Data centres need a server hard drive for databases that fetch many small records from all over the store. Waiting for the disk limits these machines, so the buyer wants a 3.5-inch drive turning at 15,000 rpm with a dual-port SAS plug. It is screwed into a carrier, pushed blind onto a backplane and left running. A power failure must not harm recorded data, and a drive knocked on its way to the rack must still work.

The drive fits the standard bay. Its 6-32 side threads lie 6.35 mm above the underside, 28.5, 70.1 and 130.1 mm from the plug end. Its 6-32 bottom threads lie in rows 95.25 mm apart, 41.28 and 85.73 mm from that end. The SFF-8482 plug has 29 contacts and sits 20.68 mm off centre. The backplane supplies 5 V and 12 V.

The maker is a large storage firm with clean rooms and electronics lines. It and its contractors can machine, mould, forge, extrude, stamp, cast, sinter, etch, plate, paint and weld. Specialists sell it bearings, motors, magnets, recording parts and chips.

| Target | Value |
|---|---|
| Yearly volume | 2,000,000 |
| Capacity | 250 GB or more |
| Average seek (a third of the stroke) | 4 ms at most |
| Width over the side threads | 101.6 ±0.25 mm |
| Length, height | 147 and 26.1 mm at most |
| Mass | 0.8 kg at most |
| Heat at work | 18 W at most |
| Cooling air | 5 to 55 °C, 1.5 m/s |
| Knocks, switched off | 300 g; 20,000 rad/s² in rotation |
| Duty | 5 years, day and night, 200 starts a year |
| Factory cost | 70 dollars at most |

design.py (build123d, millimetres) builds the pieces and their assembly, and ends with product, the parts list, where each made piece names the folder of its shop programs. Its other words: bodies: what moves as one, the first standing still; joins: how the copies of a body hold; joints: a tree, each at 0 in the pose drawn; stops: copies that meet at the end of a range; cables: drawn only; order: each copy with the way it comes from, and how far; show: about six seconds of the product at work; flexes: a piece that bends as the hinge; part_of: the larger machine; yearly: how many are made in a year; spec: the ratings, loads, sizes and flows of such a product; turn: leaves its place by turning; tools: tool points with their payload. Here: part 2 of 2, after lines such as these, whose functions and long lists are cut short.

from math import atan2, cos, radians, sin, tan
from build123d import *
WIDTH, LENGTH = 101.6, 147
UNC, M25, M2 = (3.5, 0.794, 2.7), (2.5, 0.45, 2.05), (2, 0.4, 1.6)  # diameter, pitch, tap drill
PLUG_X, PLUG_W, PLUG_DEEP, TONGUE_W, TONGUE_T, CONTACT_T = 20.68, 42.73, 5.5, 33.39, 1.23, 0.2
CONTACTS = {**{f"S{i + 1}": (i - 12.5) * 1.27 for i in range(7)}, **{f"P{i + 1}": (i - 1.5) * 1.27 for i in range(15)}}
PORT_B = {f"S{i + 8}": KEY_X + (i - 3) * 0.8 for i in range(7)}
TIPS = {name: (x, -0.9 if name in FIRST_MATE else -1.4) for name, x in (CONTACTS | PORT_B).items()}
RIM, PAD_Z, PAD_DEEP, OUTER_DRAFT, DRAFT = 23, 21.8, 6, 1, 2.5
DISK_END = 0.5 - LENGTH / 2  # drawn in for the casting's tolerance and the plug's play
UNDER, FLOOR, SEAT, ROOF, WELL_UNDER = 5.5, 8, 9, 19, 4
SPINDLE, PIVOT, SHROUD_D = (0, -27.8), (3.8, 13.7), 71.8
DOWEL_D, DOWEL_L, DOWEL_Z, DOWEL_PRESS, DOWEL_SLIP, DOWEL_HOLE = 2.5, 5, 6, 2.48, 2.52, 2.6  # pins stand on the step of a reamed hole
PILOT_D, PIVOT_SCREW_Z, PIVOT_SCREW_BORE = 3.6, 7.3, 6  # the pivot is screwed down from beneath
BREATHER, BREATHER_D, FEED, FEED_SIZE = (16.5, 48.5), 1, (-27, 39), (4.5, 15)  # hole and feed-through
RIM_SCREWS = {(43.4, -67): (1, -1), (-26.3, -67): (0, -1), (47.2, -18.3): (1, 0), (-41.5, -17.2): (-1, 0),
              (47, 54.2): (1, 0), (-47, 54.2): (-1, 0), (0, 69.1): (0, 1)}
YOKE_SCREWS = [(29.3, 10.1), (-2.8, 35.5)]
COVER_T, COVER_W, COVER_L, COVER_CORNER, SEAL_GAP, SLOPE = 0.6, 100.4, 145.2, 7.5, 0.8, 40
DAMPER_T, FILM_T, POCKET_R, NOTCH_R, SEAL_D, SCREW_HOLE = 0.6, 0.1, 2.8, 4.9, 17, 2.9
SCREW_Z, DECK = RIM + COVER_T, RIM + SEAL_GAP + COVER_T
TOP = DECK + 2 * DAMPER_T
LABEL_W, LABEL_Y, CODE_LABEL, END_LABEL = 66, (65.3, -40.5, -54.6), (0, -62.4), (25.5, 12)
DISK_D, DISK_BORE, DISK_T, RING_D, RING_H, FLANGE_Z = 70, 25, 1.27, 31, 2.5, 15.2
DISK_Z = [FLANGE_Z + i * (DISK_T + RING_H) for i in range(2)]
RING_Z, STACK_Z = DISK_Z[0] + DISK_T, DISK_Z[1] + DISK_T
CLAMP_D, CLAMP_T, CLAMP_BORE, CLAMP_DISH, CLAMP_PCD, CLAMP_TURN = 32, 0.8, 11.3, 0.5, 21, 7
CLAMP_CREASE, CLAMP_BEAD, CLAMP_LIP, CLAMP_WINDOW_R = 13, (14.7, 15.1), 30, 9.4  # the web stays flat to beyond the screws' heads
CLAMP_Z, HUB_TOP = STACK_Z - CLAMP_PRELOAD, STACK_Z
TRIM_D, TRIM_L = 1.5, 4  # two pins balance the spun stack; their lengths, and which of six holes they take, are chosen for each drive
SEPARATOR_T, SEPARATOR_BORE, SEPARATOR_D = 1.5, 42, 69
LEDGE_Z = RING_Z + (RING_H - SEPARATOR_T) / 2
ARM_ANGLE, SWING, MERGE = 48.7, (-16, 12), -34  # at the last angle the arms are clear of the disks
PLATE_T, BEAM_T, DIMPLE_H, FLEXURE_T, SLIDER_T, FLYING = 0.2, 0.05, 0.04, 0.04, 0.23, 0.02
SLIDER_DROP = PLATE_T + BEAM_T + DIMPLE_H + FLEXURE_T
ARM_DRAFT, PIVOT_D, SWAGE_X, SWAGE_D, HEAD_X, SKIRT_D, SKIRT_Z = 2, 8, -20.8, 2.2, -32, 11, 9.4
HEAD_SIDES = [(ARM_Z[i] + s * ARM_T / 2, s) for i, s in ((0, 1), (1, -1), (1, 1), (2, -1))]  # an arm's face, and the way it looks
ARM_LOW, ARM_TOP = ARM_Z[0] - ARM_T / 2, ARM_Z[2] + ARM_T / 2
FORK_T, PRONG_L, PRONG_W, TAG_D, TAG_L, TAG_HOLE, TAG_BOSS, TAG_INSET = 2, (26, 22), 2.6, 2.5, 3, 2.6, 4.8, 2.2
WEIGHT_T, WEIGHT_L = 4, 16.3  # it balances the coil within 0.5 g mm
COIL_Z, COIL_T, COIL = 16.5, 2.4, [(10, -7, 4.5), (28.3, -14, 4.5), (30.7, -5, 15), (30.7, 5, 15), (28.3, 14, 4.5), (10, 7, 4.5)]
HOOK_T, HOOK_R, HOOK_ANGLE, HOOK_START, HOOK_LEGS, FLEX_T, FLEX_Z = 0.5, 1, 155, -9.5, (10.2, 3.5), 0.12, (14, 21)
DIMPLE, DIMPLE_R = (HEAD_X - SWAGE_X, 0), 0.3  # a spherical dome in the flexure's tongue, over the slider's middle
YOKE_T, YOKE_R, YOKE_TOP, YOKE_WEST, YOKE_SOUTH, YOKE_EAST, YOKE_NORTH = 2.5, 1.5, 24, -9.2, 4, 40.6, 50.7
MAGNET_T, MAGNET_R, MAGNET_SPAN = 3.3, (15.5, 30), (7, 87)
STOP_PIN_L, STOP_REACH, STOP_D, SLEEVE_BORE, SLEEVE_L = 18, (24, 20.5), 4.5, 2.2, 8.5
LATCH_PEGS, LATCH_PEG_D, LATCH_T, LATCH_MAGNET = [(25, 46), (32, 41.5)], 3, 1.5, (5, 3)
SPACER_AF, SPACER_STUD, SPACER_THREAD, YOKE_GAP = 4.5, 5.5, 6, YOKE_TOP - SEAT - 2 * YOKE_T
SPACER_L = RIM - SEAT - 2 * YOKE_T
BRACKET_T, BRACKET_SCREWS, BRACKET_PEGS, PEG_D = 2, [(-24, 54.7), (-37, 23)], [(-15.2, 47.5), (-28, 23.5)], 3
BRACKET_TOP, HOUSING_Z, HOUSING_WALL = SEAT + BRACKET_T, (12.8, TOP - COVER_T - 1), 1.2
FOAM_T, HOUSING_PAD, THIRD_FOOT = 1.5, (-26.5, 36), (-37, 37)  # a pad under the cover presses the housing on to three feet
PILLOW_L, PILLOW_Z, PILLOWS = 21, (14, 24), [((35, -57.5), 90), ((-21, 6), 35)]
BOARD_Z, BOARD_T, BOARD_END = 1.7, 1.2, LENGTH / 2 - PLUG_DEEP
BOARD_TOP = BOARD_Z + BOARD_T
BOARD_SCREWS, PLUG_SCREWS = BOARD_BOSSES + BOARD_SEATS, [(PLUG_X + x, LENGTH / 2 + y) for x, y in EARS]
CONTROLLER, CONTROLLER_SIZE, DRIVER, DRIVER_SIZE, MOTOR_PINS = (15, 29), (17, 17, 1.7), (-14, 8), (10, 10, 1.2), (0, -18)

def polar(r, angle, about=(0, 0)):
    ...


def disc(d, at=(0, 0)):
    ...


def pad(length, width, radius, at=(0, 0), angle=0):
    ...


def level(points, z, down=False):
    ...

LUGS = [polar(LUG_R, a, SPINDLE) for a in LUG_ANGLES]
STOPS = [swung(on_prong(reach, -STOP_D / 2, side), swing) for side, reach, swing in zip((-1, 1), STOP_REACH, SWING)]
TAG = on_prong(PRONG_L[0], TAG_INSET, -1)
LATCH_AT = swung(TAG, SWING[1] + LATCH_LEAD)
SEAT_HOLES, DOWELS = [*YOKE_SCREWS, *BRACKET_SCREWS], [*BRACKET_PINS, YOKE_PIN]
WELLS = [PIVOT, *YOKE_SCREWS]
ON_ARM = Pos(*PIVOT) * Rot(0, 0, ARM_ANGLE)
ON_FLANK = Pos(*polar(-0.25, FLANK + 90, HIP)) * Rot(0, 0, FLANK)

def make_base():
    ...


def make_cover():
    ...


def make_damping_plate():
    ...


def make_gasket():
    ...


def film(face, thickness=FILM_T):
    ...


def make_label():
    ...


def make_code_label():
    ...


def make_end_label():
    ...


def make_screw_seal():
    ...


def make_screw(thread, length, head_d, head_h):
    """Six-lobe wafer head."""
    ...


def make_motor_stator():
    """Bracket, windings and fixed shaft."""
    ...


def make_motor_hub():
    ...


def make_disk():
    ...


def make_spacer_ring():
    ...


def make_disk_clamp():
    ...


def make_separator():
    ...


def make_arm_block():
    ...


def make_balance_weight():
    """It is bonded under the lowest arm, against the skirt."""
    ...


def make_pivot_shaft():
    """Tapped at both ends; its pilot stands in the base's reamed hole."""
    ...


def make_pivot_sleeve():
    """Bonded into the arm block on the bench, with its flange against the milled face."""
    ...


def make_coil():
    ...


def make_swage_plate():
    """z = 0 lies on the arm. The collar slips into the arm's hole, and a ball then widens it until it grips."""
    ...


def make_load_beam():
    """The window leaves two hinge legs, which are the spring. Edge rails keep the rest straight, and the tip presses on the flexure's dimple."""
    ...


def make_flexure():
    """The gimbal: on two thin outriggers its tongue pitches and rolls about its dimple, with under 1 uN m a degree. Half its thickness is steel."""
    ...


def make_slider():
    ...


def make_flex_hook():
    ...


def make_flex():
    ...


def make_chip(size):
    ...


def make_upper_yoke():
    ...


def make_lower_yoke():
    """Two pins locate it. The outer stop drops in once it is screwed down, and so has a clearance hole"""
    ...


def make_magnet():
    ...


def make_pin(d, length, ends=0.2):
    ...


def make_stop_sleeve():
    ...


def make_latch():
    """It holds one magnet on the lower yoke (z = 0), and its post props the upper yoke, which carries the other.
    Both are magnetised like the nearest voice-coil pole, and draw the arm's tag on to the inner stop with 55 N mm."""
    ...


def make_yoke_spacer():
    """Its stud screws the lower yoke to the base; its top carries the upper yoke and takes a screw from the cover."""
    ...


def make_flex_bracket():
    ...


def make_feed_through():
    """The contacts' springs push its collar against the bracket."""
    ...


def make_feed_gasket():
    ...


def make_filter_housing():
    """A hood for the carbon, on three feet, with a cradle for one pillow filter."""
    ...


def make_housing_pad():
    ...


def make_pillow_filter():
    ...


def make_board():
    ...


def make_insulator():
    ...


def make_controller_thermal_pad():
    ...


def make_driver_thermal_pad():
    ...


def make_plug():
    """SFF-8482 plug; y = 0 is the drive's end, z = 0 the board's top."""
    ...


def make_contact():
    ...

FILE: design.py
def make_port_contact():
    under = TONGUE_T - CONTACT_T
    with BuildPart() as contact:
        with BuildSketch(Plane.YZ):
            Polygon((0, TONGUE_T), (-6.1, TONGUE_T), (-6.1, CONTACT_T), (-9, CONTACT_T), (-9, 0), (-5.9, 0), (-5.9, under), (0, under))
        extrude(amount=0.2, both=True)
    return contact.part

if __name__ == "__main__":
    on_spindle = Pos(*SPINDLE) * Rot(0, 0, CLAMP_TURN)
    on_plug = Pos(PLUG_X, LENGTH / 2, BOARD_TOP)
    on_magnet = Pos(*PIVOT) * Rot(0, 0, MAGNET_SPAN[0])
    on_end = Pos(END_LABEL[0], END_LABEL[1] * tan(radians(OUTER_DRAFT)) + DISK_END, END_LABEL[1]) * Rot(90 - OUTER_DRAFT, 0, 0)
    heads = [ON_ARM * Pos(SWAGE_X, 0, z) * Rot(90 + 90 * s, 0, 0) for z, s in HEAD_SIDES]
    screw, small_screw = make_screw(M25, 5, 5, 1.5), make_screw(M2, 5, 4.5, 1)
    disk, damper, magnet, pillow = make_disk(), make_damping_plate(), make_magnet(), make_pillow_filter()
    plate, beam, flexure, slider, seal = make_swage_plate(), make_load_beam(), make_flexure(), make_slider(), make_screw_seal()
    long_screw, plug_screw, sleeve = make_screw(M25, 8, 5, 1.5), make_screw(M25, 6, 5, 1.5), make_stop_sleeve()
    pin, dowel, trim, button = make_pin(DOWEL_D, STOP_PIN_L), make_pin(DOWEL_D, DOWEL_L), make_pin(TRIM_D, TRIM_L), make_pin(*LATCH_MAGNET)
    contact, port_contact, spacer = make_contact(), make_port_contact(), make_yoke_spacer()
    assembly = Compound(children=[
        Pos() * make_base(),  # Base-1
        on_spindle * make_motor_stator(),  # Motor stator-1
        on_spindle * make_motor_hub(),  # Motor hub-1
        Pos(*SPINDLE, RING_Z) * make_spacer_ring(),  # Spacer ring-1
        *[Pos(*SPINDLE, z) * disk for z in DISK_Z],  # Disk
        Pos(*SPINDLE, LEDGE_Z) * make_separator(),  # Separator-1
        *[place * small_screw for place in level(LUGS, LEDGE_Z + SEPARATOR_T)],  # Separator screw
        on_spindle * Pos(0, 0, CLAMP_Z) * make_disk_clamp(),  # Disk clamp-1
        *[on_spindle * Pos(*polar(CLAMP_PCD / 2, 60 * i), CLAMP_Z + CLAMP_DISH + CLAMP_T) * small_screw for i in range(6)],  # Clamp screw
        *[on_spindle * Pos(*polar(CLAMP_WINDOW_R, angle), HUB_TOP - TRIM_L) * trim for angle in (90, 270)],  # Balance pin
        ON_ARM * make_arm_block(),  # Arm block-1
        ON_ARM * make_pivot_shaft(),  # Pivot shaft-1
        ON_ARM * make_pivot_sleeve(),  # Pivot sleeve-1
        Pos(*PIVOT, PIVOT_SCREW_Z) * Rot(180, 0, 0) * screw,  # Pivot screw-1

        ON_ARM * Pos(0, 0, ARM_LOW - WEIGHT_T) * make_balance_weight(),  # Balance weight-1
        ON_ARM * Pos(0, 0, COIL_Z) * make_coil(),  # Voice coil-1
        ON_ARM * Pos(*TAG, COIL_Z - TAG_L / 2) * make_pin(TAG_D, TAG_L),  # Latch tag-1
        *[head * plate for head in heads],  # Swage plate
        *[head * Pos(0, 0, -PLATE_T) * beam for head in heads],  # Load beam
        *[head * Pos(0, 0, -PLATE_T - BEAM_T) * flexure for head in heads],  # Flexure
        *[head * Pos(*DIMPLE, -SLIDER_DROP) * slider for head in heads],  # Slider
        ON_ARM * ON_FLANK * make_flex_hook(),  # Flex hook-1
        Pos() * make_flex(),  # Flex circuit-1
        ON_ARM * ON_FLANK * Pos(-5.5, HOOK_T + FLEX_T, sum(FLEX_Z) / 2) * Rot(-90, 0, 0) * make_chip((3, 5, 0.6)),  # Preamplifier-1
        Pos(0, 0, SEAT) * make_lower_yoke(),  # Lower yoke-1
        *[place * spacer for place in level(YOKE_SCREWS, SEAT + YOKE_T)],  # Yoke spacer
        Pos() * make_upper_yoke(),  # Upper yoke-1
        *[on_magnet * Pos(0, 0, z) * magnet for z in (SEAT + YOKE_T, YOKE_TOP - YOKE_T - MAGNET_T)],  # Magnet
        *[place * pin for place in level(STOPS, DOWEL_Z)],  # Stop pin
        *[place * dowel for place in level(DOWELS, DOWEL_Z)],  # Locating pin
        *[place * sleeve for place in level(STOPS, SEAT + YOKE_T)],  # Stop sleeve
        Pos(0, 0, SEAT + YOKE_T) * make_latch(),  # Latch-1
        *[Pos(*LATCH_AT, z) * button for z in (SEAT + YOKE_T, YOKE_TOP - YOKE_T - LATCH_MAGNET[1])],  # Latch magnet
        Pos() * make_flex_bracket(),  # Flex bracket-1
        Pos(*FEED) * make_feed_through(),  # Feed-through-1
        Pos(*FEED, SEAT - FOAM_T) * make_feed_gasket(),  # Feed gasket-1
        *[place * screw for place in level(BRACKET_SCREWS, BRACKET_TOP)],  # Bracket screw
        Pos() * make_filter_housing(),  # Filter housing-1
        Pos(-27.8, 37.5, HOUSING_Z[1] - HOUSING_WALL - 8) * film(pad(13, 14, 3), 8),  # Carbon filter-1
        Pos(*BREATHER, FLOOR) * film(disc(17), 0.8),  # Breather filter-1
        *[Pos(*at, PILLOW_Z[0]) * Rot(0, 0, angle) * pillow for at, angle in PILLOWS],  # Pillow filter
        Pos() * make_cover(),  # Cover-1

        Pos(0, 0, RIM + SEAL_GAP) * make_gasket(),  # Gasket-1
        Pos(*HOUSING_PAD, TOP - COVER_T - FOAM_T) * make_housing_pad(),  # Housing pad-1
        *[Pos(0, 0, DECK + i * DAMPER_T) * damper for i in range(2)],  # Damping plate
        *[place * screw for place in level([*RIM_SCREWS, SPINDLE, PIVOT], SCREW_Z)],  # Cover screw
        *[place * long_screw for place in level(YOKE_SCREWS, SCREW_Z)],  # Yoke screw
        *[place * seal for place in level(WELLS, TOP - FILM_T)],  # Screw seal
        Pos(0, 0, TOP) * make_label(),  # Label-1
        Pos(*CODE_LABEL, TOP) * make_code_label(),  # Code label-1
        on_end * make_end_label(),  # End label-1
        Pos(0, 0, UNDER - FILM_T) * make_insulator(),  # Insulator-1
        Pos(0, 0, BOARD_Z) * make_board(),  # Board-1
        Pos(*CONTROLLER, BOARD_TOP) * make_chip(CONTROLLER_SIZE),  # Controller-1
        Pos(*CONTROLLER, BOARD_TOP + CONTROLLER_SIZE[2]) * make_controller_thermal_pad(),  # Controller thermal pad-1
        Pos(*DRIVER, BOARD_TOP) * make_chip(DRIVER_SIZE),  # Motor driver-1
        Pos(*DRIVER, BOARD_TOP + DRIVER_SIZE[2]) * make_driver_thermal_pad(),  # Driver thermal pad-1
        Pos(*MOTOR_PINS, BOARD_TOP) * make_chip((9, 4, WELL_UNDER + 0.5 - BOARD_TOP)),  # Motor connector-1
        on_plug * make_plug(),  # SAS plug-1
        *[on_plug * Pos(TIPS[name]) * contact for name in CONTACTS],  # Plug contact
        *[on_plug * Pos(TIPS[name]) * port_contact for name in PORT_B],  # Port B contact
        *[place * plug_screw for place in level(PLUG_SCREWS, BOARD_Z, True)],  # Plug screw
        *[place * screw for place in level(BOARD_SCREWS, BOARD_Z, True)],  # Board screw
    ])


def copies(name, count):
    return [f"{name}-{i + 1}" for i in range(count)]


def made(name, material, finish, **more):
    return {name: {"folder": name.lower().replace(" ", "_"), "material": material, "finish": finish, **more}}


def bought(name, what, material, finish, grams=None, **more):
    return {name: {"bought": what, "material": material, "finish": finish, **({"grams": grams} if grams else {}), **more}}


def thread(size, start, end, at=(0, 0), male=False):
    return {"male": male, "d": size[0], "pitch": size[1], "from": [*at, start], "to": [*at, end]}


def screws(names, size, length):
    what = f"six-lobe wafer head screw M{size[0]} x {length}"
    entry = {"bought": what, "material": "stainless steel 304", "finish": "stainless steel", "threads": [thread(size, 0, -length, male=True)]}
    return dict.fromkeys(names, entry)


def put(*names, way=1, travel=30):
    return {"put": list(names), "from": [0, 0, way], "travel": travel}


def group(name, *steps):
    return {"group": name, "steps": list(steps)}


def lead(d, *points):
    """A wire that rides on the actuator, through points of the actuator's frame."""
    path = [(ON_ARM * Pos(p)).position for p in points]
    ways = [(b - a).normalized() for a, b in zip(path[:1] + path[:-1], path[1:] + path[-1:])]
    return {"d": d, "finish": "copper", "through": [["actuator", list(p), list(way)] for p, way in zip(path, ways)]}


def on_flex(x, z):
    return (ON_FLANK * Pos(x, HOOK_T + FLEX_T, z)).position


MOTOR = "fluid-bearing spindle motor, three-phase 12 V 7 W 15000 rpm"
CARTRIDGE, PLUG = "pivot cartridge 8 x 14, two preloaded ball bearings", "SAS drive plug SFF-8482, 29 contacts"
HEADS = [(f"Swage plate-{i}", f"Load beam-{i}", f"Flexure-{i}", f"Slider-{i}") for i in range(1, 5)]
OUTWARD = polar(1, ARM_ANGLE + 180)

product = {
    "name": "3.5-inch 15K SAS hard drive",
    "yearly": 2000000,
    "part_of": "server",
    "pieces": {
        # Electrocoated before machining, so corner pads, side pads, seats and threads are bare
        **made("Base", "aluminium A380", "black paint"),
        **made("Cover", "stainless steel 304", "stainless steel"),
        **made("Damping plate", "stainless steel 430", "stainless steel"),
        **made("Gasket", "TPE", "black rubber"),
        **made("Label", "PET", "white plastic"),
        **made("Code label", "PET", "white plastic"),
        **made("End label", "PET", "white plastic"),
        **made("Screw seal", "PET", "#8c8c90 plastic"),
        **made("Spacer ring", "aluminium 6061-T6", "aluminium"),
        **made("Disk clamp", "stainless spring steel 301", "stainless steel", flexible=True),
        **made("Separator", "aluminium 5052-H32", "aluminium"),
        **made("Arm block", "aluminium A380", "aluminium"),
        **made("Balance weight", "stainless steel 304", "stainless steel"),
        **made("Swage plate", "stainless steel 304", "stainless steel"),
        **made("Load beam", "stainless spring steel 301", "stainless steel", flexible=True),
        **made("Flex hook", "aluminium 5052-H32", "aluminium"),
        **made("Lower yoke", "steel DC01", "nickel"),
        **made("Upper yoke", "steel DC01", "nickel"),
        **made("Stop sleeve", "rubber FKM", "black rubber"),
        **made("Latch", "PC", "black plastic"),
        **made("Flex bracket", "PBT-GF30", "black plastic"),
        **made("Feed gasket", "foam", "black rubber"),
        **made("Filter housing", "PC", "#5c6068 plastic"),
        **made("Housing pad", "foam", "black rubber"),
        **made("Insulator", "PET", "black plastic"),
        # Both pads are ceramic-filled gel of about 1.5 W/m K, which a quarter's squeeze loads with 0.1 MPa
        **made("Controller thermal pad", "rubber", "grey rubber"),
        **made("Driver thermal pad", "rubber", "grey rubber"),
        **made("Board", "FR4", "green"),
        **bought("Motor stator", MOTOR, "steel", "steel", 30, threads=[thread(M25, RIM, RIM - 5.5)]),
        **bought("Motor hub", MOTOR, "stainless steel 420", "stainless steel", 46,
                 threads=[thread(M2, HUB_TOP, HUB_TOP - 5.2, polar(CLAMP_PCD / 2, 60 * i)) for i in range(6)]),
        **bought("Disk", "magnetic platter 70 x 25 x 1.27, 150 GB", "aluminium", "chrome", 11.5),
        **bought("Pivot shaft", CARTRIDGE, "stainless steel 420", "stainless steel", 1.8,
                 threads=[thread(M25, PIVOT_SCREW_Z + 0.4, PIVOT_SCREW_Z + 5.9), thread(M25, RIM, RIM - 5.5)]),
        **bought("Pivot sleeve", CARTRIDGE, "stainless steel 420", "stainless steel", 3),
        **bought("Voice coil", "bonded voice coil of enamelled aluminium wire, 135 turns, 5 ohm", "aluminium", "copper", 1.3),
        **bought("Slider", "read/write head slider 1.25 x 0.7 x 0.23", "ceramic", "black"),
        **bought("Flexure", "etched gimbal flexure for a femto slider, with spherical dimple: 0.02 of steel under polyimide and six traces", "stainless steel 304", "stainless steel", flexible=True),
        **bought("Flex circuit", "polyimide flex cable, 20 ways", "polyimide", "#c8801c plastic", 0.2, flexible=True),
        **bought("Preamplifier", "head preamplifier chip, 4 channels, 5 V 0.8 W", "silicon", "black plastic"),
        **bought("Magnet", "neodymium arc magnet N45H, two poles, 3.3 thick", "neodymium", "nickel", 11.4),
        **bought("Yoke spacer", "male-female hexagon standoff M2.5 x 9 + 5.5, 4.5 across flats", "stainless steel 303", "stainless steel",
                 threads=[thread(M25, 0, -SPACER_STUD, male=True), thread(M25, SPACER_L, SPACER_L - SPACER_THREAD)]),
        **bought("Latch magnet", "neodymium disc magnet N45H 5 x 3", "neodymium", "nickel", 0.44),
        "Latch tag": {"bought": "ISO2338 2.5x3"},
        "Balance pin": {"bought": "ISO2338 1.5x4"},
        "Locating pin": {"bought": "ISO2338 2.5x5"},
        "Stop pin": {"bought": "ISO2338 2.5x18"},
        **bought("Feed-through", "sealed spring-contact connector, 20 ways", "PBT-GF30", "black plastic", 1),
        **bought("Carbon filter", "activated carbon filter sachet 13 x 14 x 8", "felt", "white", 0.8),
        **bought("Breather filter", "adhesive breather filter 17 x 0.8", "felt", "dark grey"),
        **bought("Pillow filter", "electret recirculation filter 21 x 10", "felt", "white"),
        **bought("Controller", "disk controller chip, BGA 17 x 17, 2.2 W", "epoxy", "black plastic", 1),
        **bought("Motor driver", "spindle and voice-coil driver chip, TQFP 10 x 10, 12 V 1.2 W", "epoxy", "black plastic", 0.3),
        **bought("Motor connector", "spring-contact connector, 4 ways, 2 A", "PBT-GF30", "black plastic"),
        **bought("SAS plug", PLUG, "PBT-GF30 V0", "black plastic"),
        **bought("Plug contact", PLUG, "phosphor bronze", "gold"),
        **bought("Port B contact", PLUG, "phosphor bronze", "gold"),
        **screws(("Cover screw", "Bracket screw", "Board screw", "Pivot screw"), M25, 5),
        **screws(("Clamp screw", "Separator screw"), M2, 5),
        **screws(("Plug screw",), M25, 6),
        **screws(("Yoke screw",), M25, 8),
    },
    "bodies": {
        "frame": ["Base-1"],
        "spindle": ["Motor hub-1", "Disk clamp-1", "Spacer ring-1", *copies("Disk", 2), *copies("Clamp screw", 6), *copies("Balance pin", 2)],
        # Only the flex's end rides on the arm; its loop rolls, and its tail stays on the bracket
        "actuator": ["Arm block-1", "Pivot sleeve-1", "Voice coil-1", "Latch tag-1", "Flex hook-1", "Flex circuit-1", "Preamplifier-1",
                     "Balance weight-1", *[c for head in HEADS for c in head]],
    },
    "joints": [
        {"name": "spin", "type": "hinge", "on": "frame", "moves": "spindle", "at": [*SPINDLE, FLANGE_Z], "axis": [0, 0, 1]},
        # The actuator is balanced. The coil's current holds it on a track, and the latch magnets at the inner stop, both without touching
        {"name": "seek", "type": "hinge", "on": "frame", "moves": "actuator", "at": [*PIVOT, COIL_Z], "axis": [0, 0, 1],
         "range": list(SWING), "flexes": "Flex circuit-1"},
    ],
    "stops": [{"joint": "seek", "at": at, "between": ["Arm block-1", sleeve]} for at, sleeve in zip(SWING, copies("Stop sleeve", 2))],
    "joins": [
        # Labels, films and pads are self-adhesive
        *[[a, b, "glue"] for a, b in (
            ("Motor stator-1", "Base-1"), ("Flex circuit-1", "Flex bracket-1"), ("Flex circuit-1", "Flex hook-1"),
            ("Magnet-1", "Lower yoke-1"), ("Magnet-2", "Upper yoke-1"), ("Latch magnet-1", "Latch-1"), ("Latch magnet-2", "Upper yoke-1"),
            ("Feed-through-1", "Flex bracket-1"), ("Feed gasket-1", "Flex bracket-1"), ("Carbon filter-1", "Filter housing-1"), ("Breather filter-1", "Base-1"),
            ("Damping plate-1", "Cover-1"), ("Damping plate-2", "Damping plate-1"), ("Label-1", "Damping plate-2"),
            ("Code label-1", "Damping plate-2"), ("End label-1", "Base-1"), ("Insulator-1", "Base-1"),
            ("Controller thermal pad-1", "Controller-1"), ("Driver thermal pad-1", "Motor driver-1"),
            *[(piece, "Arm block-1") for piece in ("Pivot sleeve-1", "Voice coil-1", "Flex hook-1", "Latch tag-1", "Balance weight-1")],
            *[(piece, "Motor hub-1") for piece in copies("Balance pin", 2)],
            *[(piece, "Cover-1") for piece in ("Housing pad-1", *copies("Screw seal", 3))])],
        ["Gasket-1", "Cover-1", "overmould"],
        # The pillows' soft seams are pinched in their slots, and the rubber sleeves are stretched over their pins
        *[[a, b, "press"] for a, b in (
            ("Pillow filter-2", "Filter housing-1"), *[(piece, "Base-1") for piece in ("Pillow filter-1", "Stop pin-2", *copies("Locating pin", 3))],
            *zip(copies("Stop pin", 2), copies("Stop sleeve", 2)))],
        *[join for plate, beam, flexure, slider in HEADS
          for join in ([plate, "Arm block-1", "crimp"], [beam, plate, "weld"], [flexure, beam, "weld"], [slider, flexure, "glue"])],
        *[[part, "Board-1", "solder"] for part in ("Controller-1", "Motor driver-1", "Motor connector-1", "SAS plug-1")],
        ["Preamplifier-1", "Flex circuit-1", "solder"], ["Feed-through-1", "Flex circuit-1", "solder"],
    ],
    "cables": [
        *[lead(0.25, (11, y, COIL_Z + COIL_T / 2), (8, y + 4.5, FLEX_Z[1]), on_flex(x + 1.5, FLEX_Z[1] + 0.5), on_flex(x, FLEX_Z[1]))
          for y, x in ((3, -2.5), (4, -1.5))],
        *[lead(0.15, (HEAD_X, 0.35, z + s * SLIDER_DROP), (SWAGE_X - 5, 3.3, z + s * PLATE_T), (SWAGE_X + 3, 3.5, z), (-7, 6.4, z),
               on_flex(HOOK_START, z)) for z, s in HEAD_SIDES],
    ],
    "order": [
        put("Base-1"), put("Stop pin-2", *copies("Locating pin", 3)),  # pressed into the bare base, before it is washed
        put("Motor stator-1", "Motor hub-1"), put("Disk-1"), put("Spacer ring-1"), put("Separator-1"), put(*copies("Separator screw", 4)),
        put("Disk-2"), put("Disk clamp-1"), put(*copies("Clamp screw", 6)), put(*copies("Balance pin", 2)),
        put("Breather filter-1"), group("lower magnet", put("Lower yoke-1"), put("Magnet-1")), put("@lower magnet"), put("Yoke spacer-2"),
        group("latch", put("Latch-1"), put("Latch magnet-1")), put("@latch"), put("Stop sleeve-2"),
        # The bracket is soldered to the flex on the bench and goes in with the head stack, the flex bending
        group("bracket", put("Flex bracket-1"), put("Feed-through-1", way=-1), put("Feed gasket-1", way=-1)), put("@bracket"),
        put(*copies("Bracket screw", 2)),
        *[group(f"head {i}", *[put(piece, way=(1, -1)[i % 2]) for piece in head]) for i, head in enumerate(HEADS)],
        group("head stack", put("Arm block-1"), put("Pivot shaft-1", "Pivot sleeve-1"), put("Balance weight-1", way=-1),
              put("Voice coil-1"), put("Latch tag-1"), put("Flex hook-1"), put("Flex circuit-1"), put("Preamplifier-1"),
              *[{"put": [f"@head {i}"], "path": [[0, 0, (0.5, -0.5)[i % 2]], [15 * OUTWARD[0], 15 * OUTWARD[1], 0]]} for i in range(4)]),
        # It is lowered beside the disks and, screwed down, swung on to them while a comb spreads the heads
        {**put("@head stack"), "turn": {"at": [*PIVOT, SEAT], "axis": [0, 0, 1], "angle": MERGE}}, put("Pivot screw-1", way=-1),
        # The other spacer and the outer stop stand in the way of that swing. Both spacers hold the lower yoke down before the upper magnet comes near
        put("Yoke spacer-1"), group("outer stop", put("Stop pin-1"), put("Stop sleeve-1")), put("@outer stop"),
        group("upper magnet", put("Upper yoke-1"), put("Magnet-2", "Latch magnet-2", way=-1)), put("@upper magnet"),
        group("filter", put("Filter housing-1"), put("Carbon filter-1", way=-1)), put("@filter"), put(*copies("Pillow filter", 2)),
        group("lid", put("Cover-1"), put("Gasket-1", "Housing pad-1", way=-1), put("Damping plate-1"), put("Damping plate-2")), put("@lid"),
        put(*copies("Cover screw", 9), *copies("Yoke screw", 2)), put(*copies("Screw seal", 3)), put("Insulator-1", way=-1),
        group("electronics", put("Board-1"), put("Controller-1", "Motor driver-1", "Motor connector-1"),
              put("SAS plug-1", *copies("Plug contact", 22), *copies("Port B contact", 7)), put("Controller thermal pad-1", "Driver thermal pad-1")),
        put("@electronics", way=-1), put(*copies("Board screw", 6), *copies("Plug screw", 2), way=-1),
        put("Label-1", "Code label-1"), {"put": ["End label-1"], "from": [0, -1, 0], "travel": 10},
    ],
    "show": [
        {"move": {"seek": SWING[1]}, "seconds": 0.5}, {"move": {"spin": 720}, "seconds": 1.5, "steady": True},
        *[{"move": {"spin": 720 + 360 * (i + 1), "seek": track}, "seconds": 0.8, "steady": True} for i, track in enumerate((SWING[0], 4, -10, 0, SWING[1]))],
    ],
    # The drive is sealed: the host's air meets its disk end and passes outside, and none goes in
    "spec": {"size": [WIDTH, LENGTH / 2 - DISK_END, TOP + FILM_T], "grams": 680, "watts": 15, "volts": 12, "mates": [["Base-1", "drive 3.5"]],
             "swap": {"pull": [0, -1, 0], "grip": "Base-1", "tools": True}, "air": {"in": [0, -1, 0], "watts": 15, "rise": 15, "m_s": 1.5}},
}
